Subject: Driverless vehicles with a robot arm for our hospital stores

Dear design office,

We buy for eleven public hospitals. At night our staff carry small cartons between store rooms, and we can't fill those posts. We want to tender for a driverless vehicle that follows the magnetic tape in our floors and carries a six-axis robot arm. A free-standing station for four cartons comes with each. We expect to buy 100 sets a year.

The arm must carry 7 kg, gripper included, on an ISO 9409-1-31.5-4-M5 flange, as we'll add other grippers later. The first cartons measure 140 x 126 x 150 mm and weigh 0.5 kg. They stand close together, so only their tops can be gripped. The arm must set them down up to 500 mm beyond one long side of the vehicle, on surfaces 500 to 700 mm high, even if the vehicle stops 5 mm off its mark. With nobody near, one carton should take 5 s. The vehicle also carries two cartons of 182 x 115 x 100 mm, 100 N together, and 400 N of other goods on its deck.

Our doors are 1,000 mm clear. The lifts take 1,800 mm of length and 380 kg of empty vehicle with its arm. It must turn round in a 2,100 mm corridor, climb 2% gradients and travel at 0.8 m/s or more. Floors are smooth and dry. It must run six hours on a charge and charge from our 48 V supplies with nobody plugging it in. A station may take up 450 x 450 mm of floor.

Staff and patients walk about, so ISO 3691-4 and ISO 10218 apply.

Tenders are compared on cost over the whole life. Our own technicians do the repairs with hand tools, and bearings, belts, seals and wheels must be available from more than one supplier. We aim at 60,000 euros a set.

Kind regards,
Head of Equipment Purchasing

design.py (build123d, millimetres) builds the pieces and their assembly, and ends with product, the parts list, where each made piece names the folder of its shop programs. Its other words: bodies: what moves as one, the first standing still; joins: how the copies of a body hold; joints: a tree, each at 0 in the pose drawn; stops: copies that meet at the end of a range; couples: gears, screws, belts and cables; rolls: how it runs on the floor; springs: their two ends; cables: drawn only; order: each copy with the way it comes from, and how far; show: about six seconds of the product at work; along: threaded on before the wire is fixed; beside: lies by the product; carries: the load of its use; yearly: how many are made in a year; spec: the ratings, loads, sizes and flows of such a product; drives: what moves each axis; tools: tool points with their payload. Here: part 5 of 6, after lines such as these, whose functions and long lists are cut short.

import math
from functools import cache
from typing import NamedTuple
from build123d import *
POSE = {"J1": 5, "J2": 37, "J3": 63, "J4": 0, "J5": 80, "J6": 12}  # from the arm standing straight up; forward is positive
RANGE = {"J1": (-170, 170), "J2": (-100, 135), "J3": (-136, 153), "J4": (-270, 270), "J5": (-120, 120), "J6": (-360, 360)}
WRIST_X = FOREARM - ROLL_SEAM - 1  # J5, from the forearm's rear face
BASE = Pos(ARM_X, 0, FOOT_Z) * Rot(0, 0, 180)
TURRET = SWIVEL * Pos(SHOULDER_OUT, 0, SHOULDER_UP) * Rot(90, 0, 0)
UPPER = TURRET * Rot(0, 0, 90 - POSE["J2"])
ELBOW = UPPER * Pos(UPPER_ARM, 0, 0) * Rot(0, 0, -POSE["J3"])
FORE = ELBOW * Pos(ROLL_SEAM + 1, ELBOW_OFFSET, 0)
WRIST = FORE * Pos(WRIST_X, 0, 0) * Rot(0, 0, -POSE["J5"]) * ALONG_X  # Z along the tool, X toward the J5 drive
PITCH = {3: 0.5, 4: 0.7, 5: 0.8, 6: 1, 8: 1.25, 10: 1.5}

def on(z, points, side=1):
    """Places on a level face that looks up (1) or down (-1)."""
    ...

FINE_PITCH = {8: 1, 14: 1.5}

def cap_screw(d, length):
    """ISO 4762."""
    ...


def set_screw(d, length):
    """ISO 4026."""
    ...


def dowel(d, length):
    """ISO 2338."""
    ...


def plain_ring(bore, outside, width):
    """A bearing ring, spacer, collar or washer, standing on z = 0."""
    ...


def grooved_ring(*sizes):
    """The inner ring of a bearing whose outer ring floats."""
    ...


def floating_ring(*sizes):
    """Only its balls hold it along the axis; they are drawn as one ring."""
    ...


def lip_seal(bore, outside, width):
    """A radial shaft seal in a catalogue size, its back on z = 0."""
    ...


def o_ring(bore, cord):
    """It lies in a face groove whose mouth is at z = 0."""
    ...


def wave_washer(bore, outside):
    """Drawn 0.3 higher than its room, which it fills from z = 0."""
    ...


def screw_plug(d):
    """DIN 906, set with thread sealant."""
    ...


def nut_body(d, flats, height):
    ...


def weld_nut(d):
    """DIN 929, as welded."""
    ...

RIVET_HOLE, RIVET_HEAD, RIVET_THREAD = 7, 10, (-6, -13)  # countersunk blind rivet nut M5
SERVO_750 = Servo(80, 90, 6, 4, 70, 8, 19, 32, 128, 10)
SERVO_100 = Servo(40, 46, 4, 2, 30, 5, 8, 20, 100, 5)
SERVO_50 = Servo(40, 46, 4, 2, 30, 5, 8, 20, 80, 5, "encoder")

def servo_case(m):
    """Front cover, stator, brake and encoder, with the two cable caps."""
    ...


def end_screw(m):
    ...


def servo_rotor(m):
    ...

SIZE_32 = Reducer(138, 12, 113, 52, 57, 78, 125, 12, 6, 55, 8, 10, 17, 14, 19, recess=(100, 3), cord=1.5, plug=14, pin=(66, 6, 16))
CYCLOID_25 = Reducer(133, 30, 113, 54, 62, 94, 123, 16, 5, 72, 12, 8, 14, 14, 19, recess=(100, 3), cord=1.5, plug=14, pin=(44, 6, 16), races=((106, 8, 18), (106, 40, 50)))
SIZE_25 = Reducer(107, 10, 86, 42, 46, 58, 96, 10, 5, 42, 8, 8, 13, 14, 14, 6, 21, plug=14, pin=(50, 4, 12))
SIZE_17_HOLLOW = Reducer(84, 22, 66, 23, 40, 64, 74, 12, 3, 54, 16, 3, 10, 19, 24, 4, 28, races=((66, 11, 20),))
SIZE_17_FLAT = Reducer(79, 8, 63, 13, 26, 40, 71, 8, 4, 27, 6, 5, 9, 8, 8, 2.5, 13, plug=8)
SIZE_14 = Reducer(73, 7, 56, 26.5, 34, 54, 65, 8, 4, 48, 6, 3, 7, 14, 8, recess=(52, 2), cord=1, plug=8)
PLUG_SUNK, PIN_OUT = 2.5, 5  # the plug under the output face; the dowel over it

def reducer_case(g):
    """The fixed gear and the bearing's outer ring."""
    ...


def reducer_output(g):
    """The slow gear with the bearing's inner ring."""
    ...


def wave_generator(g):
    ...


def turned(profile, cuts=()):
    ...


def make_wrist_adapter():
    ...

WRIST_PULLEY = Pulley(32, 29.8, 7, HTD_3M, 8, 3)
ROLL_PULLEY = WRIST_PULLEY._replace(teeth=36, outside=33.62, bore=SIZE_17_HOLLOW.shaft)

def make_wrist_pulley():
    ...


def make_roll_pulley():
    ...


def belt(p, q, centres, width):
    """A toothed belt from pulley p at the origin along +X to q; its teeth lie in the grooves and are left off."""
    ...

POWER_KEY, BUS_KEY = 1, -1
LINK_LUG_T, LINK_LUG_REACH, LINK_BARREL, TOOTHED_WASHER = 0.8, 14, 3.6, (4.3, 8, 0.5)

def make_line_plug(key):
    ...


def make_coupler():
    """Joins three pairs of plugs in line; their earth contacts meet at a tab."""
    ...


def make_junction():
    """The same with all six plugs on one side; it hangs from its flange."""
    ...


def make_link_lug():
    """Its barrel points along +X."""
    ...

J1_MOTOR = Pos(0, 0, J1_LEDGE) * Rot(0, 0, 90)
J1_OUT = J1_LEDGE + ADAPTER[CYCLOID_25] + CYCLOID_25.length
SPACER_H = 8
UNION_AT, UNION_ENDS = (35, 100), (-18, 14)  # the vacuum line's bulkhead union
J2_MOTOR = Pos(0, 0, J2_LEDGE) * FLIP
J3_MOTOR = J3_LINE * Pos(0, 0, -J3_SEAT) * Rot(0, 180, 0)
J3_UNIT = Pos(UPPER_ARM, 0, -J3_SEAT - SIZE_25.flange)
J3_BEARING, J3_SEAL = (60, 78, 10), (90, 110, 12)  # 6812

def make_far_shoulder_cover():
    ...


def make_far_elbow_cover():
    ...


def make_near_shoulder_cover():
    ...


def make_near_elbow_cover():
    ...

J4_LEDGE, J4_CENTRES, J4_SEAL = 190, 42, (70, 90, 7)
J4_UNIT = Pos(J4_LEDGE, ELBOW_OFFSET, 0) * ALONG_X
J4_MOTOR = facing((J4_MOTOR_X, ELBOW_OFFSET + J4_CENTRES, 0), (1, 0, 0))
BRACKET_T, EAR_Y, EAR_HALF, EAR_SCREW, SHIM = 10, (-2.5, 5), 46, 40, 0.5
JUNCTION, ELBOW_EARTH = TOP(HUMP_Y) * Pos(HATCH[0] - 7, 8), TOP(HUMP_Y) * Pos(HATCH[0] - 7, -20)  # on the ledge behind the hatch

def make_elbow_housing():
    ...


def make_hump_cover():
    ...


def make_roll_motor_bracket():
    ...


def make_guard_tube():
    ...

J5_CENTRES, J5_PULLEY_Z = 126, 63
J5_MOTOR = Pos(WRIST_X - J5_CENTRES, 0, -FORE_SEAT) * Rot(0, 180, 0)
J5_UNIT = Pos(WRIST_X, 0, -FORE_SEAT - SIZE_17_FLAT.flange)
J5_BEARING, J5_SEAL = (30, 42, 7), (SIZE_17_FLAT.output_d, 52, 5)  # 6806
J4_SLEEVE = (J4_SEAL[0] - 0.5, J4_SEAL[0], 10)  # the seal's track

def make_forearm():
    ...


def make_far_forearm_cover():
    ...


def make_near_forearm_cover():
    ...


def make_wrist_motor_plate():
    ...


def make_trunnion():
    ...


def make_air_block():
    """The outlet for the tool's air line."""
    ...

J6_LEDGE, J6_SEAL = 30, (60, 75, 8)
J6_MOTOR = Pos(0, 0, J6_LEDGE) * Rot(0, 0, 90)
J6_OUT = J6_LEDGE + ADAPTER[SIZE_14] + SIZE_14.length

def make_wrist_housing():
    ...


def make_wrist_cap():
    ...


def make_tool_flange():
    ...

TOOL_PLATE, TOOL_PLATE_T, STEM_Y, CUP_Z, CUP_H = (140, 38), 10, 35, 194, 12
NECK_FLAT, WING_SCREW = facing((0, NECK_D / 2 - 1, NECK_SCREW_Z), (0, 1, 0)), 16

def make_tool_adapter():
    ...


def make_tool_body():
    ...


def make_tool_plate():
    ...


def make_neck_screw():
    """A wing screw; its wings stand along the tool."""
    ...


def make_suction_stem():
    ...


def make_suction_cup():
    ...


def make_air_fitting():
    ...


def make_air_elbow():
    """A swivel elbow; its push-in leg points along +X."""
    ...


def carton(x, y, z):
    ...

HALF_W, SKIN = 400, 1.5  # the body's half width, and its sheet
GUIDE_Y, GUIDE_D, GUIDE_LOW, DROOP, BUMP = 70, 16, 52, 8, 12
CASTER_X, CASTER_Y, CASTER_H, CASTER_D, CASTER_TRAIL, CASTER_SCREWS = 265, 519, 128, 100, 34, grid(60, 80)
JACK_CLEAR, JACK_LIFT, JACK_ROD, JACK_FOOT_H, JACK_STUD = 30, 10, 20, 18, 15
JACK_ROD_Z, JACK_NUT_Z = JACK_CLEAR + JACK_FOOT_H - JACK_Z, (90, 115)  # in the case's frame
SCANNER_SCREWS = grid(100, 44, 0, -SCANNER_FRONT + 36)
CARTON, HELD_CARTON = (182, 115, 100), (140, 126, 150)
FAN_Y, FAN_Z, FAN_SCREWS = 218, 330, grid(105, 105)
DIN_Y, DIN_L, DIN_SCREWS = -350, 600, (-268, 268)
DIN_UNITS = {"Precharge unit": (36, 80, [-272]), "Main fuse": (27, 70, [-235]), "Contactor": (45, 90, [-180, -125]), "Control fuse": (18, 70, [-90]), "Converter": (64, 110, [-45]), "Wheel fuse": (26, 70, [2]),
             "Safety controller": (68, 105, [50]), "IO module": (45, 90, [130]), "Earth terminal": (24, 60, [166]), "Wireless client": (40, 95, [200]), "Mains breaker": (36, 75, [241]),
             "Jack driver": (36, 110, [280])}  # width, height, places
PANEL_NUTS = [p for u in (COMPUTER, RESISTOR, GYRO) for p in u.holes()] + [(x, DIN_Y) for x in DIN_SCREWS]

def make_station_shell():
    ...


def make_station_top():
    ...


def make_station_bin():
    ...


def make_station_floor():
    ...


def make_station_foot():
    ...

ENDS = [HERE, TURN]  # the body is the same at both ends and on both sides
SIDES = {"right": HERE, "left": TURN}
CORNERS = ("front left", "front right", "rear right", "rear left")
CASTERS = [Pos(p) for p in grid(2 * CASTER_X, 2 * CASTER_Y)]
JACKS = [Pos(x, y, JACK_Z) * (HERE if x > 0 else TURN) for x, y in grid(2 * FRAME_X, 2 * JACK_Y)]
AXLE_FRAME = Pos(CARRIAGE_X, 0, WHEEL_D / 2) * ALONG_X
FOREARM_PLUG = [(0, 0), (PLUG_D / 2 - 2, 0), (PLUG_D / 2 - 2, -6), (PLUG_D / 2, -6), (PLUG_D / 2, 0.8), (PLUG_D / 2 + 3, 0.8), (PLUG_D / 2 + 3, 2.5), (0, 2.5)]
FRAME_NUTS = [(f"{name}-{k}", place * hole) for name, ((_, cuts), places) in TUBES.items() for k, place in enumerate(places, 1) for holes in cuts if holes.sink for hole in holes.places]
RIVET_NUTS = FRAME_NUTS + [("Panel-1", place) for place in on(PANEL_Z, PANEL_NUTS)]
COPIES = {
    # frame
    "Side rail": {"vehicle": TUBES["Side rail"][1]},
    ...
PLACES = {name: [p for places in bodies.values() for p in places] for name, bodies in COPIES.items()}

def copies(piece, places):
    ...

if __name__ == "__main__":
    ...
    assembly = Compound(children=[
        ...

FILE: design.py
        *copies(grooved_ring(*J3_BEARING), PLACES["J3 bearing inner"]),  # J3 bearing inner
        *copies(make_near_shoulder_cover(), PLACES["Near shoulder cover"]),  # Near shoulder cover
        *copies(make_near_elbow_cover(), PLACES["Near elbow cover"]),  # Near elbow cover
        *copies(make_far_shoulder_cover(), PLACES["Far shoulder cover"]),  # Far shoulder cover
        *copies(make_far_elbow_cover(), PLACES["Far elbow cover"]),  # Far elbow cover
        *copies(cap_screw(4, 10), PLACES["Cheek cover screw"]),  # Cheek cover screw
        *copies(make_elbow_housing(), PLACES["Elbow housing"]),  # Elbow housing
        *copies(make_hump_cover(), PLACES["Hump cover"]),  # Hump cover
        *copies(cap_screw(4, 10), PLACES["Hump screw"]),  # Hump screw
        *copies(servo_case(SERVO_100), PLACES["Small motor"]),  # Small motor
        *copies(servo_rotor(SERVO_100), PLACES["Small rotor"]),  # Small rotor
        *copies(cap_screw(4, 10), PLACES["Small motor screw"]),  # Small motor screw
        *copies(make_roll_motor_bracket(), PLACES["Roll motor bracket"]),  # Roll motor bracket
        *copies(plain_ring(4.1, 8, SHIM), PLACES["Bracket shim"]),  # Bracket shim
        *copies(cap_screw(4, 16), PLACES["Bracket screw"]),  # Bracket screw
        *copies(reducer_case(SIZE_17_HOLLOW), PLACES["J4 reducer"]),  # J4 reducer
        *copies(reducer_output(SIZE_17_HOLLOW), PLACES["J4 circular spline"]),  # J4 circular spline
        *copies(wave_generator(SIZE_17_HOLLOW), PLACES["J4 wave generator"]),  # J4 wave generator
        *copies(cap_screw(3, 30), PLACES["J4 flange screw"]),  # J4 flange screw
        *copies(make_roll_pulley(), PLACES["Roll pulley"]),  # Roll pulley
        *copies(set_screw(3, 4), PLACES["Roll set screw"]),  # Roll set screw
        *copies(make_wrist_pulley(), PLACES["Wrist pulley"]),  # Wrist pulley
        *copies(set_screw(3, 8), PLACES["Wrist set screw"]),  # Wrist set screw
        *copies(belt(WRIST_PULLEY, ROLL_PULLEY, J4_CENTRES, 6), PLACES["J4 belt"]),  # J4 belt
        *copies(lip_seal(*J4_SEAL), PLACES["J4 seal"]),  # J4 seal
        *copies(make_guard_tube(), PLACES["Guard tube"]),  # Guard tube
        *copies(make_forearm(), PLACES["Forearm"]),  # Forearm
        *copies(plain_ring(*J4_SLEEVE), PLACES["J4 sleeve"]),  # J4 sleeve
        *copies(cap_screw(3, 30), PLACES["J4 output screw"]),  # J4 output screw
        *copies(turned(FOREARM_PLUG), PLACES["Forearm plug"]),  # Forearm plug
        *copies(make_wrist_motor_plate(), PLACES["Wrist motor plate"]),  # Wrist motor plate
        *copies(cap_screw(4, 12), PLACES["J5 plate screw"]),  # J5 plate screw
        *copies(reducer_case(SIZE_17_FLAT), PLACES["J5 reducer"]),  # J5 reducer
        *copies(reducer_output(SIZE_17_FLAT), PLACES["J5 flexspline"]),  # J5 flexspline
        *copies(wave_generator(SIZE_17_FLAT), PLACES["J5 wave generator"]),  # J5 wave generator
        *copies(cap_screw(4, 16), PLACES["J5 flange screw"]),  # J5 flange screw
        *copies(belt(WRIST_PULLEY, WRIST_PULLEY, J5_CENTRES, 6), PLACES["J5 belt"]),  # J5 belt
        *copies(lip_seal(*J5_SEAL), PLACES["J5 seal"]),  # J5 seal
        *copies(make_trunnion(), PLACES["Trunnion"]),  # Trunnion
        *copies(cap_screw(4, 12), PLACES["Trunnion screw"]),  # Trunnion screw
        *copies(wave_washer(37, 41), PLACES["J5 wave washer"]),  # J5 wave washer
        *copies(floating_ring(*J5_BEARING), PLACES["J5 bearing outer"]),  # J5 bearing outer
        *copies(grooved_ring(*J5_BEARING), PLACES["J5 bearing inner"]),  # J5 bearing inner
        *copies(make_near_forearm_cover(), PLACES["Near forearm cover"]),  # Near forearm cover
        *copies(make_far_forearm_cover(), PLACES["Far forearm cover"]),  # Far forearm cover
        *copies(cap_screw(3, 8), PLACES["Forearm cover screw"]),  # Forearm cover screw
        *copies(make_air_block(), PLACES["Air block"]),  # Air block
        *copies(cap_screw(4, 16), PLACES["Air block screw"]),  # Air block screw
        *copies(make_wrist_housing(), PLACES["Wrist housing"]),  # Wrist housing
        *copies(cap_screw(5, 14), PLACES["J5 output screw"]),  # J5 output screw
        *copies(make_wrist_cap(), PLACES["Wrist cap"]),  # Wrist cap
        *copies(cap_screw(3, 8), PLACES["Cap screw"]),  # Cap screw
        *copies(servo_case(SERVO_50), PLACES["J6 motor"]),  # J6 motor
        *copies(servo_rotor(SERVO_50), PLACES["J6 rotor"]),  # J6 rotor
        *copies(make_wrist_adapter(), PLACES["Wrist adapter"]),  # Wrist adapter
        *copies(o_ring(SERVO_50.pilot, SIZE_14.cord), PLACES["Wrist pilot ring"]),  # Wrist pilot ring
        *copies(o_ring(SIZE_14.ring_bore(), SIZE_14.cord), PLACES["Wrist face ring"]),  # Wrist face ring
        *copies(reducer_case(SIZE_14), PLACES["J6 reducer"]),  # J6 reducer
        *copies(reducer_output(SIZE_14), PLACES["J6 flexspline"]),  # J6 flexspline
        *copies(wave_generator(SIZE_14), PLACES["J6 wave generator"]),  # J6 wave generator
        *copies(cap_screw(3, 8), PLACES["J6 shaft screw"]),  # J6 shaft screw
        *copies(screw_plug(8), PLACES["Small plug"]),  # Small plug
        *copies(cap_screw(4, 20), PLACES["J6 flange screw"]),  # J6 flange screw
        *copies(make_tool_flange(), PLACES["Tool flange"]),  # Tool flange
        *copies(cap_screw(3, 8), PLACES["J6 output screw"]),  # J6 output screw
        *copies(lip_seal(*J6_SEAL), PLACES["J6 seal"]),  # J6 seal
        *copies(make_coupler(), PLACES["Coupler"]),  # Coupler
        *copies(make_junction(), PLACES["Junction"]),  # Junction
        *copies(cap_screw(4, 10), PLACES["Coupler screw"]),  # Coupler screw
        *copies(make_line_plug(POWER_KEY), PLACES["Line plug"]),  # Line plug
        *copies(make_line_plug(BUS_KEY), PLACES["Bus plug"]),  # Bus plug
        *copies(plain_ring(*TOOTHED_WASHER), PLACES["Toothed washer"]),  # Toothed washer
        *copies(make_link_lug(), PLACES["Link lug"]),  # Link lug
        *copies(cap_screw(4, 8), PLACES["Link earth screw"]),  # Link earth screw
        *copies(dowel(5, 12), PLACES["Tool pin"]),  # Tool pin
        *copies(make_tool_adapter(), PLACES["Tool adapter"]),  # Tool adapter
        *copies(cap_screw(5, 20), PLACES["Tool screw"]),  # Tool screw
        *copies(make_tool_body(), PLACES["Tool body"]),  # Tool body
        *copies(make_neck_screw(), PLACES["Neck screw"]),  # Neck screw
        *copies(make_air_fitting(), PLACES["Air fitting"]),  # Air fitting
        *copies(make_air_elbow(), PLACES["Air elbow"]),  # Air elbow
        *copies(make_tool_plate(), PLACES["Tool plate"]),  # Tool plate
        *copies(cap_screw(5, 18), PLACES["Tool plate screw"]),  # Tool plate screw
        *copies(make_suction_stem(), PLACES["Suction stem"]),  # Suction stem
        *copies(make_suction_cup(), PLACES["Suction cup"]),  # Suction cup
        *copies(carton(*HELD_CARTON), PLACES["Held carton"]),  # Held carton
        *copies(make_station_shell(), PLACES["Station shell"]),  # Station shell
        *copies(make_station_floor(), PLACES["Station floor"]),  # Station floor
        *copies(make_station_top(), PLACES["Station top"]),  # Station top
        *copies(make_station_bin(), PLACES["Station bin"]),  # Station bin
        *copies(weld_nut(10), PLACES["Station nut"]),  # Station nut
        *copies(nut_body(10, 16, 5), PLACES["Station lock nut"]),  # Station lock nut
        *copies(make_station_foot(), PLACES["Station foot"]),  # Station foot
    ])

# ---------------------------------------------------------------- the product

WHITE, IVORY, BLUE = "#f1f2f4 paint", "#ebeae2 paint", "#22337f paint"
S235, DC01, DX51D, C45, SS = "mild steel S235", "steel DC01", "galvanised steel DX51D", "steel C45", "stainless steel 304"
AL, A356 = "aluminium 6061-T6", "aluminium A356"
CASTER = "swivel caster 100 mm, polyurethane, 200 kg"
GEARMOTOR = "servo gear motor 48 V 400 W, planetary 30:1, with 24 V brake and encoder"
WHEEL = "drive wheel 200 x 50, polyurethane on cast iron, 350 kg"
JACK = "ball screw actuator 48 V 150 W, 2,500 N, 40 stroke, 25 mm/s, with 24 V brake, two limit switches and a hand drive for a 6 mm key"
SCANNER = "safety laser scanner 24 V 5 W, 270 degrees"
MOTOR_750, MOTOR_400, MOTOR_100, MOTOR_50 = (f"AC servo motor 200 V {w} W with 24 V brake and 23-bit absolute encoder" for w in (750, 400, 100, 50))
# Turns of the input for one of the output; a cup type unit reverses, the cycloidal and the hat type unit don't.
RATIO = {"J1": 323 / 3, "J2": -120, "J3": -100, "J4": 81, "J5": -80, "J6": -50}
GEAR_J1 = "cycloidal reducer size 25, 107.7:1, with angular contact bearings for 784 N m of tilt"
GEAR_J4 = "strain wave reducer size 17, hollow hat type, sealed, 81:1, with crossed roller bearing for 124 N m of tilt"
GEAR_J2, GEAR_J3, GEAR_J5, GEAR_J6 = (f"strain wave reducer size {size}, {-RATIO[j]}:1, with crossed roller bearing" for j, size in (("J2", "32"), ("J3", "25 with input shaft"), ("J5", "17 flat"), ("J6", "14")))
GEAR_PARTS = {**{j: (f"{j} wave generator", f"{j} flexspline") for j in RATIO}, "J1": ("J1 input gear", "J1 carrier"), "J4": ("J4 wave generator", "J4 circular spline")}  # input and output


def made(name, material, finish):
    return {"folder": name.lower().replace(" ", "_"), "material": material, "finish": finish}


def bought(what, grams, material, finish, **more):
    return {"bought": what, "grams": grams, "material": material, "finish": finish, **more}


def xyz(place, *point):
    return [round(v, 4) for v in (place * Pos(*point or (0, 0, 0))).position]


def way(place, *direction):
    return [round(v, 6) for v in (place * Pos(*direction or (0, 0, 1))).position - place.position]


def female(d, places, depth):
    return [{"male": False, "d": d, "pitch": PITCH[d], "from": xyz(p), "to": xyz(p, 0, 0, -depth)} for p in places]


def male(d, pitch, z0, z1):
    return [{"male": True, "d": d, "pitch": pitch, "from": [0, 0, z0], "to": [0, 0, z1]}]


def nut(d, pitch, height):
    return [{"male": False, "d": d, "pitch": pitch, "from": [0, 0, 0], "to": [0, 0, height]}]


def output_threads(g):
    port = [{"male": False, "d": g.plug, "pitch": FINE_PITCH[g.plug], "from": [0, 0, g.length - PLUG_SUNK], "to": [0, 0, g.cup()[1]]}] if g.plug else []
    return female(g.out_screw, on(g.length, g.out_holes()), g.out_depth) + port


def rotor_thread(m):
    return female(end_screw(m), on(m.out, [(0, 0)]), 2.6 * end_screw(m))


RIVET_THREADS = female(5, on(RIVET_THREAD[0], [(0, 0)]), RIVET_THREAD[0] - RIVET_THREAD[1])
SPACER_THREADS = male(3, 0.5, 0, -3) + female(3, on(SPACER_H, [(0, 0)]), SPACER_H - 2)
PIECES = {
    "Side rail": made("Side rail", S235, BLUE),
    "Floor tube": made("Floor tube", S235, BLUE),
    "Bumper tube": made("Bumper tube", S235, BLUE),
    "Corner post": made("Corner post", S235, BLUE),
    "Main post": made("Main post", S235, BLUE),
    "Mid post": made("Mid post", S235, BLUE),
    "Wall tube": made("Wall tube", S235, BLUE),
    "Top rail": made("Top rail", S235, BLUE),
    "Cross tube": made("Cross tube", S235, BLUE),
    "Arm tube": made("Arm tube", S235, BLUE),
    "Arm plate": made("Arm plate", S235, BLUE),
    "Drive plate": made("Drive plate", S235, BLUE),
    "Caster bracket": made("Caster bracket", S235, BLUE),
    "Jack plate": made("Jack plate", S235, BLUE),
    "Jack guide": made("Jack guide", S235, BLUE),
    "Wheel guard": made("Wheel guard", DC01, BLUE),
    "Switch bracket": made("Switch bracket", DC01, BLUE),
    "Bumper shelf": made("Bumper shelf", DC01, BLUE),
    "Rivet nut": bought("blind rivet nut M5, countersunk", 2, "steel", "zinc steel", threads=RIVET_THREADS),
    "Caster plate": bought(CASTER, 450, "steel", "zinc steel"),
    "Caster fork": bought(CASTER, 500, "steel", "zinc steel"),
    "Caster wheel": bought(CASTER, 650, "TPU", "dark grey plastic"),
    "Caster screw": {"bought": "ISO4762 M8x12"},
    "Jack bush": bought("wrapped plain bush ISO 3547 20 x 23 x 10, steel with PTFE lining", 8, "steel", "zinc steel"),
    "Jack case": bought(JACK, 1500, "aluminium", "black paint"),
    "Jack rod": bought(JACK, 380, "steel", "steel", threads=female(10, on(JACK_ROD_Z, [(0, 0)], -1), JACK_STUD + 3)),
    "Jack foot": bought("machine foot M10, 38 mm, with non-slip sole, 5 kN", 70, "steel", "black plastic", threads=male(10, 1.5, JACK_FOOT_H, JACK_FOOT_H + JACK_STUD)),
    "Jack screw": {"bought": "ISO4762 M8x20"},
    "Guide head": made("Guide head", S235, "blackened steel"),
    "Head screw": {"bought": "ISO4762 M10x20"},
    "Guide shaft": made("Guide shaft", C45, "steel"),
    "Guide screw": {"bought": "ISO4762 M10x25"},
    "Spring": made("Spring", "spring steel", "blackened steel"),
    "Tie bar": made("Tie bar", S235, "zinc steel"),
    "Tie screw": {"bought": "ISO4762 M8x20"},
    "Carriage": made("Carriage", AL, "aluminium"),
    "Guide bush": made("Guide bush", "phosphor bronze", "bronze"),
    "Axle bearing outer": {"bought": "BEARING 6005"},
    "Axle bearing inner": {"bought": "BEARING 6005"},
    "Bearing spacer": made("Bearing spacer", AL, "aluminium"),
    "Axle": made("Axle", C45, "blackened steel"),
    "Axle clip": bought("retaining ring DIN 471 25x1.2", 2, "spring steel", "blackened steel", flexible=True),
    "Wheel centre": bought(WHEEL, 2850, "cast iron", "grey paint"),
    "Tread": bought(WHEEL, 520, "TPU", "dark grey plastic"),
    "Wheel screw": {"bought": "ISO4762 M8x25"},
    "Gearmotor": bought(GEARMOTOR, 2950, "aluminium", "black paint"),
    "Gearmotor shaft": bought(GEARMOTOR, 250, "steel", "steel"),
    "Gearmotor screw": {"bought": "ISO4762 M5x16"},
    "Battery floor": made("Battery floor", S235, "zinc steel"),
    "Controller floor": made("Controller floor", S235, "zinc steel"),
    "Floor screw": {"bought": "ISO7380 M5x16"},
    "Battery": bought("LiFePO4 battery 48 V 80 Ah, 150 A, with protection board, thermistor and a fused, switched charge port", 42000, "steel", "black paint"),
    "Inverter": bought("sine inverter 48 V to 230 V 3 kW", 8500, "aluminium", "grey paint"),
    "Arm controller": bought("six-axis servo controller 230 V 2.5 kVA with 24 V logic input, brake outputs, safe stop, safe speed, safe position and safe torque off", 11000, "steel", "light grey paint"),
    "Vacuum pump": bought("vacuum pump 24 V 40 W with intake filter, release valve and vacuum switch", 1400, "aluminium", "aluminium"),
    "Wheel drive": bought("servo drive 48 V 15 A, 45 A peak, with 24 V logic input, brake output, safe stop and safe torque off", 550, "aluminium", "black paint"),
    "Bay screw": {"bought": "ISO4762 M5x8"},
    "Panel post": made("Panel post", AL, "aluminium"),
    "Post screw": {"bought": "ISO4762 M6x16"},
    "Panel": made("Panel", DX51D, "zinc steel"),
    "Panel screw": {"bought": "ISO4762 M6x12"},
    "Din rail": bought("top hat rail EN 60715 35 x 7.5, 600 long", 200, "steel", "zinc steel"),
    "Rail screw": {"bought": "ISO7380 M5x12"},
    "Precharge unit": bought("precharge unit 48 V: resistor 10 ohm 50 W and force-guided relay, coil 24 V, rail clip", 210, "PA6", "dark grey plastic"),
    "Main fuse": bought("fuse holder with fuse 80 V 100 A, rail clip", 180, "PA6", "light grey plastic"),
    "Contactor": bought("safety contactor 48 V 100 A, coil 24 V, rail clip", 520, "PA6", "dark grey plastic"),
    "Control fuse": bought("fuse holder with fuse 80 V 10 A, rail clip", 60, "PA6", "light grey plastic"),
    "Converter": bought("DC converter 48 V to 24 V 360 W, rail clip", 950, "aluminium", "aluminium"),
    "Wheel fuse": bought("fuse holder with fuse 80 V 50 A, rail clip", 110, "PA6", "light grey plastic"),
    "Safety controller": bought("two-channel safety controller 24 V, rail clip", 420, "PA6", "yellow plastic"),
    "IO module": bought("CANopen I/O module 24 V, 8 in, 8 out, rail clip", 200, "PA6", "light grey plastic"),
    "Earth terminal": bought("protective earth terminal, three ways, rail clip", 90, "PA6", "green plastic"),
    "Wireless client": bought("WLAN client 24 V 6 W, rail clip", 400, "aluminium", "dark grey paint"),
    "Mains breaker": bought("two-pole circuit breaker 230 V 16 A with 30 mA residual current trip, rail clip", 220, "PA6", "light grey plastic"),
    "Jack driver": bought("four-channel DC motor driver 48 V 5 A, fused, with 24 V logic input, enable input, brake outputs and limit switch inputs, rail clip", 260, "PA6", "dark grey plastic"),
    "Reserve battery": bought("LiFePO4 reserve battery 24 V 1.5 Ah, 10 A, with charger, switched on by a contact", 700, "aluminium", "black paint"),
    "Reserve screw": {"bought": "ISO7380 M5x16"},
    "Earth lug": bought("ring lug M6 for 6 mm2", 4, "copper", "zinc steel"),
    "Earth screw": {"bought": "ISO4762 M6x12"},
    "Computer": bought("fanless navigation computer 24 V 25 W", 1100, "aluminium", "black paint"),
    "Braking resistor": bought("braking resistor 5 ohm 100 W", 300, "aluminium", "aluminium"),
    "Gyro": bought("gyro sensor 24 V, CANopen", 80, "aluminium", "aluminium"),
    "Unit screw": {"bought": "ISO4762 M5x16"},
    "Driver board": made("Driver board", "FR4", "green"),
    "Board spacer": bought("hexagon spacer M3 x 8, male-female", 1, "brass", "brass", threads=SPACER_THREADS),
    "Board screw": {"bought": "ISO4762 M3x6"},
    "Tape sensor": bought("magnetic tape guide sensor 24 V, CANopen", 250, "aluminium", "black paint"),
    "Sensor screw": {"bought": "ISO4762 M5x40"},
    "Charge block": made("Charge block", "acetal (POM)", "black plastic"),
    "Block screw": {"bought": "ISO4762 M5x30"},
    "Charge contact": made("Charge contact", "copper", "copper"),
    "Contact screw": {"bought": "ISO10642 M4x12"},
    "Contact stud": {"bought": "ISO10642 M5x12"},
    "Charge lug": bought("ring lug M5 for 10 mm2", 6, "copper", "zinc steel"),
    "Stud nut": {"bought": "ISO4032 M5"},
    "Scanner base": bought(SCANNER, 700, "aluminium", "#d9a521 paint", threads=female(5, on(0, SCANNER_SCREWS, -1), 12)),
    "Scanner head": bought(SCANNER, 600, "PC", "black plastic"),
    "Scanner screw": {"bought": "ISO4762 M5x10"},
    "Flank scanner": bought("compact safety laser scanner 24 V 6 W, 270 degrees, 5 m field, with foot", 900, "PC", "black plastic"),
    "Flank screw": {"bought": "ISO4762 M5x16"},
    "Edge rail": made("Edge rail", "aluminium 6063-T6", "aluminium"),
    "Shelf nut": bought("weld nut DIN 929 M5", 1.5, "mild steel S235", BLUE, threads=nut(5, 0.8, 4)),
    "Edge screw": {"bought": "ISO7380 M5x10"},
    "Safety edge": bought("safety edge with contact strip, 800 long", 420, "rubber EPDM", "black rubber"),
    "Lead bush": bought("push-in cable grommet 4 x 7", 0.3, "rubber EPDM", "black rubber"),
    "Slot wall": made("Slot wall", DC01, "light grey paint"),
    "Wall screw": {"bought": "ISO7380 M5x16"},
    "Skirt": made("Skirt", DC01, BLUE),
    "Skirt screw": {"bought": "ISO7380 M5x16"},
    "Well": made("Well", SS, "stainless steel"),
    "Deck": made("Deck", SS, "stainless steel"),
    "Hood seal": bought("self-adhesive closed-cell foam strip 10 x 5, 790 long", 6, "foam", "black rubber"),
    "Side seal": bought("self-adhesive closed-cell foam strip 10 x 5, 656 long", 5, "foam", "black rubber"),
    "Deck screw": {"bought": "ISO7380 M5x16"},
    "Well screw": {"bought": "ISO7380 M5x8"},
    "Gland": bought("cable gland M32", 45, "PA6", "black plastic", threads=male(32, 1.5, 0, -12)),
    "Gland nut": bought("lock nut M32x1.5", 8, "PA6", "black plastic", threads=nut(32, 1.5, 6)),
    "Drain": bought("flush drain fitting M12x1 with 9 mm hose tail", 14, "brass", "chrome", threads=male(12, 1, 0, -12)),
    "Drain nut": bought("panel nut M12x1", 4, "brass", "brass", threads=nut(12, 1, 4)),
    "Isolator": bought("battery isolator switch 60 V 150 A", 160, "PA6", "black plastic", threads=male(22, 1.5, 0, -60)),
    "Reset button": bought("reset push button 22 mm, 24 V", 40, "PA6", "chrome", threads=male(22, 1.5, 0, -45)),
    "Brake release": bought("selector switch 22 mm, 24 V, nine positions, push to work", 50, "PA6", "black plastic", threads=male(22, 1.5, 0, -45)),
    "Hood socket": bought("surface socket, 8 contacts, keyed, 50 V 10 A", 35, "PA6", "dark grey plastic"),
    "Hood socket screw": {"bought": "ISO7380 M5x16"},
    "Hood plug": bought("cable plug, 8 contacts, keyed, 50 V 10 A", 25, "PA6", "dark grey plastic"),
    "Antenna": bought("whip antenna 2.4 GHz", 50, "steel", "black paint", threads=male(12, 1, 0, -16)),
    "Antenna nut": bought("panel nut M12x1", 4, "brass", "brass", threads=nut(12, 1, 4)),
    "Rack": made("Rack", SS, "stainless steel"),
    "Deck nut": bought("weld nut DIN 929 M4, stainless", 1.5, "stainless steel 304", "stainless steel", threads=nut(4, 0.7, 3.5)),
    "Rack screw": {"bought": "ISO7380 M4x10"},

    "Nest": made("Nest", "acetal (POM)", "dark blue plastic"),
    "Nest screw": {"bought": "ISO7380 M4x16"},
    "Carton": bought("carton 182 x 115 x 100", 400, "card", "#3f9bd8 paint", prop=True),
    "Side cover": made("Side cover", DC01, WHITE),
    "Side grip": made("Side grip", DC01, "grey paint"),
    "Fan": bought("fan 120 mm 24 V 4 W with finger guard", 190, "PBT-GF30", "black plastic", threads=female(4, on(0, FAN_SCREWS), 25)),
    "Fan screw": {"bought": "ISO7380 M4x12"},
    "Side screw": {"bought": "ISO7380 M5x16"},
    "Front hood": made("Front hood", DC01, WHITE),
    "Rear hood": made("Rear hood", DC01, WHITE),
    "Hood cheek": made("Hood cheek", DC01, WHITE),
    "Hood shoulder": made("Hood shoulder", S235, WHITE),
    "Shoulder cap": made("Shoulder cap", DC01, WHITE),
    "Tube plug": bought("ribbed plug for tube 40 x 1.5", 5, "LDPE", "white plastic"),
    "Hood screw": {"bought": "ISO7380 M5x16"},
    "Lamp": bought("LED dome lamp, green, 24 V 2 W", 70, "PC", "#b9f5d8 plastic", threads=male(22, 1.5, 0, -22)),
    "Stop button": bought("emergency stop button 40 mm, two NC contacts 24 V", 60, "PA6", "#c0281e plastic", threads=male(22, 1.5, 0, -45)),
    "Stop collar": bought("emergency stop legend plate 60 mm", 4, "PC", "#e3d81c plastic"),
    "Panel nut": bought("panel nut M22x1.5", 4, "PA6", "black plastic", threads=nut(22, 1.5, 5)),
    "Base": made("Base", A356, "#23629b paint"),
    "Foot dowel": {"bought": "ISO2338 8x20"},
    "Foot bolt": {"bought": "ISO4762 M10x30"},
    "Connector gasket": made("Connector gasket", "rubber NBR", "black rubber"),
    "Connector plate": made("Connector plate", S235, "#23629b paint"),
    "Connector screw": {"bought": "ISO4762 M4x12"},
    "Cell board": made("Cell board", "FR4", "green"),
    "Arm socket": bought("round flange socket, 52 contacts, keyed, 250 V 13 A", 110, "aluminium", "black paint"),
    "Socket screw": {"bought": "ISO7380 M3x6"},
    "Arm plug": bought("round cable plug, 52 contacts, keyed, with coupling ring", 220, "aluminium", "black paint"),
    "Air union": bought("bulkhead union M10x1 for 4 mm tube", 12, "brass", "chrome", threads=male(10, 1, 0, UNION_ENDS[0])),
    "Union nut": bought("panel nut M10x1", 2, "brass", "chrome", threads=nut(10, 1, 3)),
    "Large motor": bought(MOTOR_750, 1950, "aluminium", "black paint"),
    "Large rotor": bought(MOTOR_750, 680, "steel", "steel", threads=rotor_thread(SERVO_750)),
    "Base adapter": made("Base adapter", AL, "aluminium"),
    "Large adapter": made("Large adapter", AL, "aluminium"),
    "Large pilot ring": bought("O-ring 70 x 1.5", 0.5, "rubber NBR", "black rubber"),
    "Large face ring": bought("O-ring 104 x 1.5", 0.7, "rubber NBR", "black rubber"),
    "Large motor screw": {"bought": "ISO4762 M6x18"},
    "J1 reducer": bought(GEAR_J1, 1600, "steel", "steel"),
    "J1 carrier": bought(GEAR_J1, 2200, "steel", "steel", threads=output_threads(CYCLOID_25)),
    "J1 input gear": bought(GEAR_J1, 200, "steel", "steel"),
    "Large shaft screw": {"bought": "ISO4762 M6x16"},
    "Large plug": bought("screw plug DIN 906 M14x1.5", 8, "steel", "zinc steel", threads=male(14, FINE_PITCH[14], 0, -8)),
    "Output dowel": {"bought": "ISO2338 6x16"},
    "Large flange screw": {"bought": "ISO4762 M6x35"},
    "J1 flange screw": {"bought": "ISO4762 M5x55"},
    "J1 seal": bought("shaft seal 180 x 200 x 13", 70, "rubber NBR", "black rubber"),
    "Turret hub": made("Turret hub", AL, "aluminium"),
    "J1 washer": bought("washer ISO 7092 8.4 x 15 x 1.6, 300 HV", 1.5, "steel", "zinc steel"),
    "J1 output screw": {"bought": "ISO4762 M8x30"},
    "Output washer": {"bought": "ISO7089 M10"},
    "Large output screw": {"bought": "ISO4762 M10x30"},
    "Turret": made("Turret", A356, IVORY),
    "Turret dowel": {"bought": "ISO2338 6x20"},
    "Turret screw": {"bought": "ISO4762 M8x40"},
    "Mark screw": {"bought": "ISO4762 M4x8", "finish": "blackened steel"},
    "J2 reducer": bought(GEAR_J2, 2100, "steel", "steel"),
    "J2 flexspline": bought(GEAR_J2, 720, "steel", "steel", threads=output_threads(SIZE_32)),
    "J2 wave generator": bought(GEAR_J2, 400, "steel", "steel"),
    "J2 seal": bought("shaft seal 115 x 140 x 12", 50, "rubber NBR", "black rubber"),
    "Shoulder ring": made("Shoulder ring", C45, "steel"),
    "J2 wave washer": bought("wave spring washer 142 x 149 x 0.6 for a 150 bearing", 8, "spring steel", "blackened steel", flexible=True),
    "J2 bearing outer": bought("ball bearing 6824-2RS 120 x 150 x 16", 350, "steel", "steel"),
    "J2 bearing inner": bought("ball bearing 6824-2RS 120 x 150 x 16", 200, "steel", "steel"),
    "Upper arm": made("Upper arm", A356, IVORY),
    "Far cheek": made("Far cheek", A356, IVORY),
    "Bridge washer": bought("washer ISO 7092 8.4 x 15 x 1.6, 300 HV", 1.5, "steel", "zinc steel"),
    "Bridge bolt": {"bought": "ISO4762 M8x30"},
    "Elbow journal": made("Elbow journal", AL, "aluminium"),
    "Journal screw": {"bought": "ISO4762 M6x16"},
    "J3 motor": bought(MOTOR_400, 1250, "aluminium", "black paint"),
    "J3 rotor": bought(MOTOR_400, 340, "steel", "steel"),
    "Elbow motor plate": made("Elbow motor plate", AL, "aluminium"),
    "J3 motor screw": {"bought": "ISO4762 M5x12"},
    "J3 plate screw": {"bought": "ISO4762 M5x12"},
    "J3 reducer": bought(GEAR_J3, 1150, "steel", "steel"),
    "J3 flexspline": bought(GEAR_J3, 330, "steel", "steel", threads=output_threads(SIZE_25)),
    "J3 wave generator": bought(GEAR_J3, 220, "steel", "steel"),
    "J3 flange screw": {"bought": "ISO4762 M5x20"},
    "Elbow pulley": made("Elbow pulley", AL, "aluminium"),
    "Elbow set screw": {"bought": "ISO4026 M4x8"},
    "J3 belt": bought("toothed belt HTD 600-5M-9", 20, "rubber CR", "black rubber"),
    "J3 seal": bought("shaft seal 90 x 110 x 12", 32, "rubber NBR", "black rubber"),
    "Elbow ring": made("Elbow ring", C45, "steel"),
    "J3 dowel": bought("diamond locating pin 4 x 12, hardened", 1, "steel", "steel"),
    "J3 washer": bought("washer ISO 7092 8.4 x 15 x 1.6, 300 HV", 1.5, "steel", "zinc steel"),
    "J3 output screw": {"bought": "ISO4762 M8x20"},
    "J3 wave washer": bought("wave spring washer 72 x 77 x 0.6 for a 78 bearing", 3, "spring steel", "blackened steel", flexible=True),
    "J3 bearing outer": bought("ball bearing 6812-2RS 60 x 78 x 10", 65, "steel", "steel"),
    "J3 bearing inner": bought("ball bearing 6812-2RS 60 x 78 x 10", 40, "steel", "steel"),
    "Near shoulder cover": made("Near shoulder cover", "PA12", IVORY),
    "Near elbow cover": made("Near elbow cover", "PA12", IVORY),
    "Far shoulder cover": made("Far shoulder cover", "PA12", IVORY),
    "Far elbow cover": made("Far elbow cover", "PA12", IVORY),
    "Cheek cover screw": {"bought": "ISO4762 M4x10", "finish": "blackened steel"},
    "Elbow housing": made("Elbow housing", A356, IVORY),
    "Hump cover": made("Hump cover", "PA12", IVORY),
    "Hump screw": {"bought": "ISO4762 M4x10", "finish": "blackened steel"},
    "Small motor": bought(MOTOR_100, 480, "aluminium", "black paint"),
    "Small rotor": bought(MOTOR_100, 120, "steel", "steel"),
    "Small motor screw": {"bought": "ISO4762 M4x10"},
    "Roll motor bracket": made("Roll motor bracket", AL, "aluminium"),
    "Bracket shim": bought("shim ring DIN 988 4x8x0.5", 0.15, "steel", "steel"),
    "Bracket screw": {"bought": "ISO4762 M4x16"},
    "J4 reducer": bought(GEAR_J4, 560, "steel", "steel"),
    "J4 circular spline": bought(GEAR_J4, 300, "steel", "steel", threads=output_threads(SIZE_17_HOLLOW)),
    "J4 wave generator": bought(GEAR_J4, 140, "steel", "steel"),
    "J4 flange screw": {"bought": "ISO4762 M3x30"},
    "Roll pulley": made("Roll pulley", AL, "aluminium"),
    "Roll set screw": {"bought": "ISO4026 M3x4"},
    "Wrist pulley": made("Wrist pulley", AL, "aluminium"),
    "Wrist set screw": {"bought": "ISO4026 M3x8"},
    "J4 belt": bought("toothed belt HTD 186-3M-6", 3, "rubber CR", "black rubber"),
    "J4 seal": bought("shaft seal 70 x 90 x 7", 17, "rubber NBR", "black rubber"),
    "Guard tube": made("Guard tube", "acetal (POM)", "black plastic"),
    "Forearm": made("Forearm", A356, IVORY),
    "J4 sleeve": bought("shaft wear sleeve 70 x 10, ground", 4, "stainless steel 304", "stainless steel"),
    "J4 output screw": {"bought": "ISO4762 M3x30"},
    "Forearm plug": bought("blanking plug 63 mm", 14, "rubber NBR", "light grey plastic"),
    "Wrist motor plate": made("Wrist motor plate", AL, "aluminium"),
    "J5 plate screw": {"bought": "ISO4762 M4x12"},
    "J5 reducer": bought(GEAR_J5, 300, "steel", "steel"),
    "J5 flexspline": bought(GEAR_J5, 120, "steel", "steel", threads=output_threads(SIZE_17_FLAT)),
    "J5 wave generator": bought(GEAR_J5, 60, "steel", "steel"),
    "J5 flange screw": {"bought": "ISO4762 M4x16"},
    "J5 belt": bought("toothed belt HTD 348-3M-6", 5, "rubber CR", "black rubber"),
    "J5 seal": bought("shaft seal 40 x 52 x 5", 5, "rubber NBR", "black rubber"),
    "Trunnion": made("Trunnion", AL, "aluminium"),
    "Trunnion screw": {"bought": "ISO4762 M4x12"},
    "J5 wave washer": bought("wave spring washer 37 x 41 x 0.6 for a 42 bearing", 1, "spring steel", "blackened steel", flexible=True),
    "J5 bearing outer": bought("ball bearing 6806-2RS 30 x 42 x 7", 16, "steel", "steel"),
    "J5 bearing inner": bought("ball bearing 6806-2RS 30 x 42 x 7", 10, "steel", "steel"),
    "Near forearm cover": made("Near forearm cover", "PA12", IVORY),
    "Far forearm cover": made("Far forearm cover", "PA12", IVORY),
    "Forearm cover screw": {"bought": "ISO4762 M3x8", "finish": "blackened steel"},
    "Air block": bought("bulkhead block for a 4 mm air line", 25, "PA6", "black plastic"),
    "Air block screw": {"bought": "ISO4762 M4x16"},
    "Wrist housing": made("Wrist housing", AL, IVORY),
    "J5 output screw": {"bought": "ISO4762 M5x14"},
    "Wrist cap": made("Wrist cap", "PA12", IVORY),
    "Cap screw": {"bought": "ISO4762 M3x8"},
    "J6 motor": bought(MOTOR_50, 400, "aluminium", "black paint"),
    "J6 rotor": bought(MOTOR_50, 100, "steel", "steel", threads=rotor_thread(SERVO_50)),
    "Wrist adapter": made("Wrist adapter", AL, "aluminium"),
    "Wrist pilot ring": bought("O-ring 30 x 1", 0.1, "rubber NBR", "black rubber"),
    "Wrist face ring": bought("O-ring 54 x 1", 0.2, "rubber NBR", "black rubber"),
    "J6 reducer": bought(GEAR_J6, 300, "steel", "steel"),
    "J6 flexspline": bought(GEAR_J6, 170, "steel", "steel", threads=output_threads(SIZE_14)),
    "J6 wave generator": bought(GEAR_J6, 50, "steel", "steel"),
    "J6 shaft screw": {"bought": "ISO4762 M3x8"},
    "Small plug": bought("screw plug DIN 906 M8x1", 2, "steel", "zinc steel", threads=male(8, FINE_PITCH[8], 0, -8)),
    "J6 flange screw": {"bought": "ISO4762 M4x20"},
    "Tool flange": made("Tool flange", C45, "blackened steel"),
    "J6 output screw": {"bought": "ISO4762 M3x8"},
    "J6 seal": bought("shaft seal 60 x 75 x 8", 11, "rubber NBR", "black rubber"),
    "Coupler": bought("feed-through coupler for three pairs of six-pole plugs, coded B A B, 250 V 8 A, with earth tab", 10, "PA6-GF30 V0", "black plastic"),
    "Junction": bought("junction block for three pairs of six-pole plugs, coded B A A, 250 V 8 A, with earth tab", 12, "PA6-GF30 V0", "black plastic"),
    "Coupler screw": {"bought": "ISO4762 M4x10"},
    "Line plug": bought("six-pole crimp plug, 3 mm pitch, keyed, coding A, latching, 250 V 8 A", 1.5, "PA6 V0", "black plastic"),
    "Bus plug": bought("six-pole crimp plug, 3 mm pitch, keyed, coding B, latching, 250 V 8 A", 1.5, "PA6 V0", "black plastic"),
    "Toothed washer": bought("serrated lock washer DIN 6798 A 4.3", 0.15, "steel", "zinc steel"),
    "Link lug": bought("ring lug M4 for 1.5 mm2, tinned", 1, "copper", "zinc steel"),
    "Link earth screw": {"bought": "ISO4762 M4x8", "finish": "zinc steel"},
    "Tool pin": {"bought": "ISO2338 5x12"},
    "Tool adapter": made("Tool adapter", AL, "black anodised"),
    "Tool screw": {"bought": "ISO4762 M5x20"},
    "Tool body": made("Tool body", AL, "black anodised"),
    "Neck screw": bought("wing screw M6x16", 10, "steel", "black plastic", threads=male(6, 1, 0, -WING_SCREW)),
    "Air fitting": bought("push-in fitting M5 for 4 mm tube", 4, "brass", "black plastic", threads=male(5, 0.8, 0, -5)),
    "Air elbow": bought("push-in swivel elbow M5 for 4 mm tube", 7, "brass", "black plastic", threads=male(5, 0.8, 0, -5)),
    "Tool plate": made("Tool plate", AL, "aluminium"),
    "Tool plate screw": {"bought": "ISO4762 M5x18"},
    "Suction stem": bought("suction cup stem M10 with 4 mm push-in port", 40, "brass", "steel", threads=male(10, 1.5, 0, -TOOL_PLATE_T)),
    "Suction cup": bought("flat suction cup 30 mm", 3, "rubber NBR", "dark grey plastic"),
    "Held carton": bought("carton 140 x 126 x 150", 500, "card", "#2c7fd0 paint", prop=True),
    "Station shell": made("Station shell", DC01, WHITE),
    "Station floor": made("Station floor", S235, WHITE),
    "Station top": made("Station top", SS, "stainless steel"),
    "Station bin": made("Station bin", SS, "stainless steel"),
    "Station nut": bought("weld nut DIN 929 M10", 10, "mild steel S235", WHITE, threads=nut(10, 1.5, 8)),
    "Station lock nut": {"bought": "ISO4035 M10"},
    "Station foot": bought("levelling foot M10, 42 mm", 70, "steel", "black plastic", threads=male(10, 1.5, 22, 55)),
}


def named(name, only=None):
    """The names of a piece's copies; only picks some by their numbers."""
    return [f"{name}-{k}" for k in only or range(1, len(PLACES[name]) + 1)]


BODIES = {"vehicle": []}
for piece, carried in COPIES.items():
    numbers = iter(named(piece))
    for body, places in carried.items():
        BODIES.setdefault(body, []).extend(next(numbers) for _ in places)


def hinge(name, parent, child, place, axis=(0, 0, 1), **more):
    return {"name": name, "type": "hinge", "on": parent, "moves": child, "at": xyz(place), "axis": way(place, *axis), **more}


def arm_axis(name, parent, child, place, axis):
    return hinge(name, parent, child, place, axis, range=[end - POSE[name] for end in RANGE[name]])


JOINTS = [
    arm_axis("J1", "vehicle", "turret", BASE * Pos(0, 0, J1_OUT), (0, 0, 1)),
    arm_axis("J2", "turret", "upper arm", TURRET, (0, 0, -1)),
    arm_axis("J3", "upper arm", "elbow", ELBOW, (0, 0, -1)),
    arm_axis("J4", "elbow", "forearm", FORE, (1, 0, 0)),
    arm_axis("J5", "forearm", "wrist", FORE * Pos(WRIST_X, 0), (0, 0, -1)),
    arm_axis("J6", "wrist", "flange", WRIST * Pos(0, 0, J6_OUT), (0, 0, 1)),
    hinge("J1 rotor", "vehicle", "J1 rotor", BASE * J1_MOTOR),
    hinge("J2 rotor", "turret", "J2 rotor", TURRET * J2_MOTOR),
    hinge("J3 input", "upper arm", "J3 input", UPPER * J3_UNIT, (0, 0, -1)),
    hinge("J3 rotor", "upper arm", "J3 rotor", UPPER * J3_MOTOR),
    hinge("J4 input", "elbow", "J4 input", ELBOW * J4_UNIT),
    hinge("J4 rotor", "elbow", "J4 rotor", ELBOW * J4_MOTOR),
    hinge("J5 input", "forearm", "J5 input", FORE * J5_UNIT, (0, 0, -1)),
    hinge("J5 rotor", "forearm", "J5 rotor", FORE * J5_MOTOR),
    hinge("J6 rotor", "wrist", "J6 rotor", WRIST * J6_MOTOR),
    # The wheels are drawn at ride height; they use their droop only where the floor dips.
    *({"name": f"{side} suspension", "type": "slide", "on": "vehicle", "moves": f"{side} carriage", "at": xyz(e * AXLE_FRAME), "axis": [0, 0, 1], "range": [-DROOP, BUMP]} for side, e in SIDES.items()),
    *(hinge(f"{side} wheel", f"{side} carriage", f"{side} wheel", e * AXLE_FRAME) for side, e in SIDES.items()),
    *(hinge(f"{corner} swivel", "vehicle", f"{corner} caster", c * Pos(0, 0, CASTER_H - 12)) for corner, c in zip(CORNERS, CASTERS)),
    *(hinge(f"{corner} roll", f"{corner} caster", f"{corner} caster wheel", p) for corner, p in zip(CORNERS, PLACES["Caster wheel"])),
    *({"name": f"{corner} jack", "type": "slide", "on": "vehicle", "moves": f"{corner} jack", "at": xyz(j), "axis": [0, 0, -1], "range": [0, JACK_CLEAR + JACK_LIFT]} for corner, j in zip(CORNERS, JACKS)),
]
COUPLES = [
    *({"follows": f"{j} {'input' if j in ('J3', 'J4', 'J5') else 'rotor'}", "drive": j, "ratio": ratio, "between": [f"{part}-1" for part in GEAR_PARTS[j]], "unit": True} for j, ratio in RATIO.items()),
    {"follows": "J3 rotor", "drive": "J3 input", "between": ["Elbow pulley-1", "Elbow pulley-2"], "belt": "J3 belt-1"},
    {"follows": "J4 rotor", "drive": "J4 input", "between": ["Wrist pulley-1", "Roll pulley-1"], "belt": "J4 belt-1"},
    {"follows": "J5 rotor", "drive": "J5 input", "between": ["Wrist pulley-2", "Wrist pulley-3"], "belt": "J5 belt-1"},
]
# Rated: at most the motor's torque times the ratio at 75% (90% at the wheels). Peak: within the reducer's limit, and never over three times that.
DRIVES = [
    {"joint": "J1", "by": ["Large motor-1", "Large rotor-1"], "rated": 178, "peak": 433, "speed": 285, "brake": True},
    {"joint": "J2", "by": ["Large motor-2", "Large rotor-2"], "rated": 215, "peak": 459, "speed": 250, "brake": True},
    {"joint": "J3", "by": ["J3 motor-1", "J3 rotor-1"], "rated": 95, "peak": 204, "speed": 300, "brake": True},
    {"joint": "J4", "by": ["Small motor-1", "Small rotor-1"], "rated": 18, "peak": 52, "speed": 380, "brake": True},
    {"joint": "J5", "by": ["Small motor-2", "Small rotor-2"], "rated": 16, "peak": 37, "speed": 380, "brake": True},
    {"joint": "J6", "by": ["J6 motor-1", "J6 rotor-1"], "rated": 6, "peak": 18, "speed": 600, "brake": True},
    *({"joint": f"{side} wheel", "by": [f"Gearmotor-{k}", f"Gearmotor shaft-{k}"], "rated": 34, "peak": 64, "speed": 600, "brake": True} for k, side in enumerate(SIDES, 1)),
    *({"joint": f"{corner} jack", "by": [f"Jack case-{k}", f"Jack rod-{k}"], "rated": 2500, "peak": 2500, "speed": 25, "brake": True} for k, corner in enumerate(CORNERS, 1)),
]


def joined(kind, a, b, *pairs):
    """Joins between the copies of two pieces, by their numbers; without numbers, each with its like."""
    pairs = pairs or [(k, min(k, len(PLACES[b]))) for k in range(1, len(PLACES[a]) + 1)]
    return [[f"{a}-{i}", f"{b}-{j}", kind] for i, j in pairs]


BOTH = lambda count: [(i, j) for i in range(1, count + 1) for j in (1, 2)]
BY_SIDE = ((1, 1), (2, 1), (3, 2), (4, 2))
BY_END = ((1, 1), (4, 1), (2, 2), (3, 2))
JOINS = [
    # MAG fillet welds
    *joined("weld", "Floor tube", "Side rail", *BOTH(4)), *joined("weld", "Bumper tube", "Side rail", *BOTH(2)),
    *(j for post in ("Corner post", "Main post", "Mid post") for j in joined("weld", post, "Side rail", *BY_SIDE)),
    *joined("weld", "Corner post", "Wall tube", *BY_END), *joined("weld", "Mid post", "Cross tube", *BY_END), *joined("weld", "Mid post", "Arm tube", *BY_END),
    *joined("weld", "Main post", "Top rail", *BY_SIDE), *joined("weld", "Cross tube", "Top rail", *BOTH(4)[4:]),
    *joined("weld", "Arm plate", "Arm tube", *BOTH(1)), *joined("weld", "Drive plate", "Cross tube", *BOTH(2)),
    *joined("weld", "Caster bracket", "Bumper tube", *BY_SIDE), *joined("weld", "Caster bracket", "Floor tube", (1, 2), (2, 2), (3, 4), (4, 4)),
    *joined("weld", "Bumper shelf", "Bumper tube"), *joined("weld", "Mid post", "Wheel guard", *BY_SIDE), *joined("weld", "Switch bracket", "Wall tube", (1, 2)),
    *(j for part in ("Jack plate", "Jack guide") for j in joined("weld", part, "Side rail", (1, 2), (2, 1), (3, 1), (4, 2))),
    # projection welds
    *joined("weld", "Shelf nut", "Bumper shelf", *((k, 1 + (k > 4)) for k in range(1, 9))),
    *(j for k in range(1, 9) for j in joined("weld", "Deck nut", "Rack" if k > 4 else "Deck", (k, 1))),
    *joined("weld", "Station nut", "Station floor"),
    # TIG stitch welds
    *(j for part in ("Hood cheek", "Hood shoulder") for j in joined("weld", part, "Front hood", (1, 1), (2, 1)) + joined("weld", part, "Rear hood", (3, 1), (4, 1))),
    *joined("weld", "Hood cheek", "Hood shoulder"), *joined("weld", "Shoulder cap", "Hood shoulder"), *joined("weld", "Side grip", "Side cover"),
    *joined("weld", "Station shell", "Station shell", (1, 2)), *joined("weld", "Station shell", "Station floor"), *joined("weld", "Station shell", "Station top"), *joined("weld", "Station bin", "Station top"),
    # a tight TIG seam, sealant, and the strips' own adhesive
    *joined("weld", "Well", "Deck"), *joined("glue", "Well", "Arm plate"), *joined("glue", "Hood seal", "Deck"), *joined("glue", "Side seal", "Deck"),
    *joined("glue", "Shoulder ring", "J2 reducer"), *joined("glue", "Elbow ring", "J3 reducer"),
    # fits, clips and rivet nuts; the screws of drives, pulleys and running gear are set with medium thread locker
    *([f"Rivet nut-{k}", holder, "crimp"] for k, (holder, _) in enumerate(RIVET_NUTS, 1)),
    *joined("press", "Lead bush", "Bumper shelf", (1, 1), (2, 2)), *joined("press", "Lead bush", "Well", (3, 1)), *joined("press", "Tube plug", "Hood shoulder"),
    *joined("press", "Jack bush", "Jack plate", *((k, k) for k in range(1, 5))), *joined("press", "Jack bush", "Jack guide", *((k + 4, k) for k in range(1, 5))),
    *joined("press", "Guide bush", "Carriage", *((k, 1 + (k > 4)) for k in range(1, 9))),
    *joined("press", "Axle bearing outer", "Carriage", *BY_SIDE), *joined("press", "Axle bearing inner", "Axle", *BY_SIDE), *joined("snap", "Axle clip", "Axle"),
    *(j for name in DIN_UNITS for j in joined("clamp", name, "Din rail")),
    *joined("rests", "Carton", "Nest"),
    *joined("press", "Safety edge", "Edge rail"),  # its foot is drawn into the rail's slot and holds by friction
    *joined("press", "Arm plug", "Arm socket"),  # its coupling ring screws on
    # the small plugs hold by their contacts and shrouds
    *joined("press", "Hood plug", "Hood socket"), *joined("press", "Line plug", "Coupler", (1, 1), (2, 1), (7, 2), (8, 2)), *joined("press", "Line plug", "Junction", *((k, 1) for k in range(3, 7))),
    *joined("press", "Bus plug", "Coupler", *((k, 1) for k in range(1, 5)), (7, 2), (8, 2)), *joined("press", "Bus plug", "Junction", (5, 1), (6, 1)),
    *joined("press", "Foot dowel", "Arm plate"), *joined("press", "Turret dowel", "Turret hub"), *joined("press", "Tool pin", "Tool flange"), *joined("press", "J4 sleeve", "Forearm"),
    *joined("press", "Output dowel", "J1 carrier", (1, 1)), *joined("press", "Output dowel", "J2 flexspline", (2, 1)), *joined("press", "J3 dowel", "Elbow housing"),
    *(j for k, link in enumerate(("Base", "Upper arm", "Elbow housing", "Elbow housing", "Forearm", "Wrist housing"), 1) for j in joined("press", f"J{k} seal", link)),
    *joined("press", "J2 bearing inner", "Far cheek"), *joined("press", "J3 bearing inner", "Elbow journal"), *joined("press", "J5 bearing inner", "Trunnion"),
    *joined("press", "Forearm plug", "Forearm"), *joined("press", "Suction cup", "Suction stem"),
]

UP, DOWN = (0, 0, 1), (0, 0, -1)


def put(names, travel=40, own=UP, only=None, toward=None):
    """Steps for a piece, or for the parts of one unit. They come from the direction own of the first piece's frame, or from toward."""
    names, steps = [names] if isinstance(names, str) else names, {}
    for k in only or range(1, len(PLACES[names[0]]) + 1):
        steps.setdefault(tuple(toward or way(PLACES[names[0]][k - 1], *own)), []).append([f"{name}-{k}" for name in names])
    return [{"put": batch, "from": list(direction), "travel": travel} for direction, sets in steps.items() for batch in (sets if len(names) > 1 else [sum(sets, [])])]


def group(name, direction, travel, *steps):
    return [{"group": name, "steps": [s for some in steps for s in some]}, {"put": [f"@{name}"], "from": list(direction), "travel": travel}]


def into_bay(copies_, end):
    """Down at the open end of the frame, then in under its top tube."""
    return [{"put": [c], "path": [[0, 0, 25], [0, end * 185, 0], [0, 0, 450]]} for c in copies_]


def plug_in(name):
    """Each plug comes down in front of its way, and is pushed home."""
    seats = {"upper arm": UPPER, "elbow": ELBOW * JUNCTION, "forearm": FORE}
    paths = [[way(port, 0, 0, 10), way(seats[body], 0, 0, 50)] for body, ports in COPIES[name].items() for port in ports]
    return [{"put": [c], "path": path} for c, path in zip(named(name), paths)]


def numbers(first, count):
    return range(first, first + count)


def drive_module(k):
    """Built on the bench, where the carriage is tried on its shafts, and then screwed under the frame.
    The axle is pressed into the first bearing while a sleeve can back its inner ring; the second is pressed on by both rings, with the axle's flange on the anvil."""
    pair, four = numbers(2 * k - 1, 2), numbers(4 * k - 3, 4)
    drive = group(f"drive {k}", DOWN, 220, put("Carriage", only=[k]), put("Guide bush", only=four),
                  put(["Axle bearing outer", "Axle bearing inner"], 70, DOWN, [2 * k - 1]), put("Axle", 70, only=[k]), put("Bearing spacer", 60, DOWN, [k]),
                  put(["Axle bearing outer", "Axle bearing inner"], 40, DOWN, [2 * k]), put("Axle clip", 20, DOWN, [k]), put(["Gearmotor", "Gearmotor shaft"], 50, DOWN, [k]), put("Gearmotor screw", 200, only=four),
                  put(["Wheel centre", "Tread"], only=[k]), put("Wheel screw", only=numbers(6 * k - 5, 6)))
    return group(f"suspension {k}", DOWN, 260, put("Guide head", only=[k]), put("Guide shaft", 40, DOWN, pair), put("Guide screw", only=pair), put("Spring", 240, DOWN, pair),
                 drive, put("Tie bar", 40, DOWN, [k]), put("Tie screw", only=pair)) + put("Head screw", only=pair)


def reducer(axis, own=UP):
    return put([f"{axis} reducer", *GEAR_PARTS[axis]], 70, own)


def large_cartridge(k, adapter, screws):
    """The dowel is pressed into the bare reducer, on the bench, before that goes on its motor."""
    gear = group(f"J{k} gear", way(PLACES[adapter][0]), 70, reducer(f"J{k}"), put("Output dowel", only=[k]))
    return group(f"J{k} drive", way(PLACES[adapter][0]), 260, put(adapter), put("Large pilot ring", only=[k]), put(["Large motor", "Large rotor"], 50, DOWN, [k]),
                 put("Large motor screw", 140, only=numbers(4 * k - 3, 4)), put("Large face ring", 40, DOWN, [k]), gear, put("Large shaft screw", 60, only=[k]),
                 put("Large plug", only=[k])) + put(screws, 120)


def small_motor(k, mount, direction):
    return group(f"J{k + 3} motor", direction, 130, put(mount), put(["Small motor", "Small rotor"], 40, DOWN, [k]), put("Small motor screw", 110, only=numbers(2 * k - 1, 2)),
                 put("Wrist pulley", only=[k]), put("Wrist set screw", only=[k]))


def bearing(axis, own=UP):
    return put([f"{axis} bearing outer", f"{axis} bearing inner"], 80, own)


def hood_parts(k):
    pair = numbers(2 * k - 1, 2)
    return put("Hood shoulder", 60, DOWN, pair) + put("Shoulder cap", only=pair) + put("Hood cheek", 40, UP, pair[:1]) + put("Hood cheek", 40, DOWN, pair[1:]) + put("Tube plug", 20, only=pair)


def wound(name):
    return [{"put": named(name), "in_place": "wound"}]


ORDER = [
    # frame
    *put("Side rail", 60), *put("Floor tube", 60), *put("Bumper tube", 60), *put("Caster bracket", 80), *put("Jack plate"), *put("Jack guide", 40, DOWN),
    *(step for k in (1, 2) for step in group(f"shelf {k}", UP, 80, put("Bumper shelf", only=[k]), put("Shelf nut", 20, only=numbers(4 * k - 3, 4)))),
    *(s for name in ("Corner post", "Mid post", "Main post") for s in put(name, 420, toward=UP)), *put("Wall tube", 60), *put("Switch bracket"), *put("Cross tube", 260, only=(1, 2)), *put("Drive plate", 200, DOWN), *put("Wheel guard", 170, DOWN),
    *put("Arm tube", 160), *put("Arm plate", 120), *put("Top rail", 60), *put("Cross tube", 60, only=(3, 4)), *put("Rivet nut", 20, only=numbers(1, len(FRAME_NUTS))), *put("Earth lug"), *put("Earth screw"),
    # running gear
    *put(["Caster plate", "Caster fork", "Caster wheel"], 80, DOWN), *put("Caster screw", 130), *drive_module(1), *drive_module(2),
    # supply and control
    *into_bay(named("Battery floor"), 1), *into_bay(named("Controller floor"), -1), *put("Floor screw"),
    *into_bay(named("Battery") + named("Inverter"), 1), *into_bay(named("Arm controller") + named("Vacuum pump") + named("Wheel drive"), -1), *put("Bay screw", 440),
    *put("Panel post"), *put("Post screw"),
    {"group": "panel", "steps": [*put("Panel"), *put("Rivet nut", 20, only=numbers(len(FRAME_NUTS) + 1, len(PANEL_NUTS))), *put("Din rail"), *put("Rail screw"), *(s for name in DIN_UNITS for s in put(name, DIN_L, (1, 0, 0))),
                                 *put("Computer"), *put("Braking resistor"), *put("Gyro"), *put("Unit screw", 70), *put("Board spacer", only=numbers(1, 4)), *put("Driver board"), *put("Board screw", only=numbers(1, 4))]},
    *into_bay(["@panel"], -1), *put("Panel screw"),
    *put("Jack bush", 20, only=numbers(1, 4)), *put("Jack bush", 20, DOWN, numbers(5, 4)), *put(["Jack case", "Jack rod"], 100), *put("Jack screw", 180), *put("Jack foot", 25, DOWN),
    *put("Tape sensor"), *put("Sensor screw"), *put("Charge block"), *put("Block screw"), *put("Charge contact"), *put("Contact screw"), *put("Contact stud"), *put("Charge lug", 15), *put("Stud nut", 15),
    # bumpers and deck
    *put(["Scanner base", "Scanner head"], 200, (0, -1, 0)), *put("Scanner screw", 70), *put("Edge rail", 40, (1, 0, 0)), *put("Edge screw"), *put("Lead bush", 20, only=(1, 2)), *put("Safety edge", 2 * HALF_W + 10),
    *put("Flank scanner", 100, (1, 0, 0)), *({"put": named("Flank screw", numbers(k, 2)), "path": [[0, 0, 25], way(e, 100, 0, 0)]} for k, e in zip((1, 3), ENDS)),
    *put("Slot wall", 140), *put("Wall screw"), *put("Skirt"), *put("Skirt screw"),
    *group("deck", UP, 180, put("Well"), put("Deck"), put("Deck nut", only=numbers(1, 4)), put("Gland", 130), put("Gland nut"), put("Lead bush", only=[3]), put("Drain"), put("Drain nut"), put("Antenna"), put("Antenna nut"),
           put("Hood seal"), put("Side seal")),
    *put("Deck screw"), *put("Well screw", 130), *group("rack", UP, 40, put("Rack"), put("Deck nut", only=numbers(5, 4))), *put("Rack screw"), *put("Nest"), *put("Nest screw"),
    # arm
    *put("Foot dowel", 130), *put("Base", 140), *put("Foot bolt", 250),
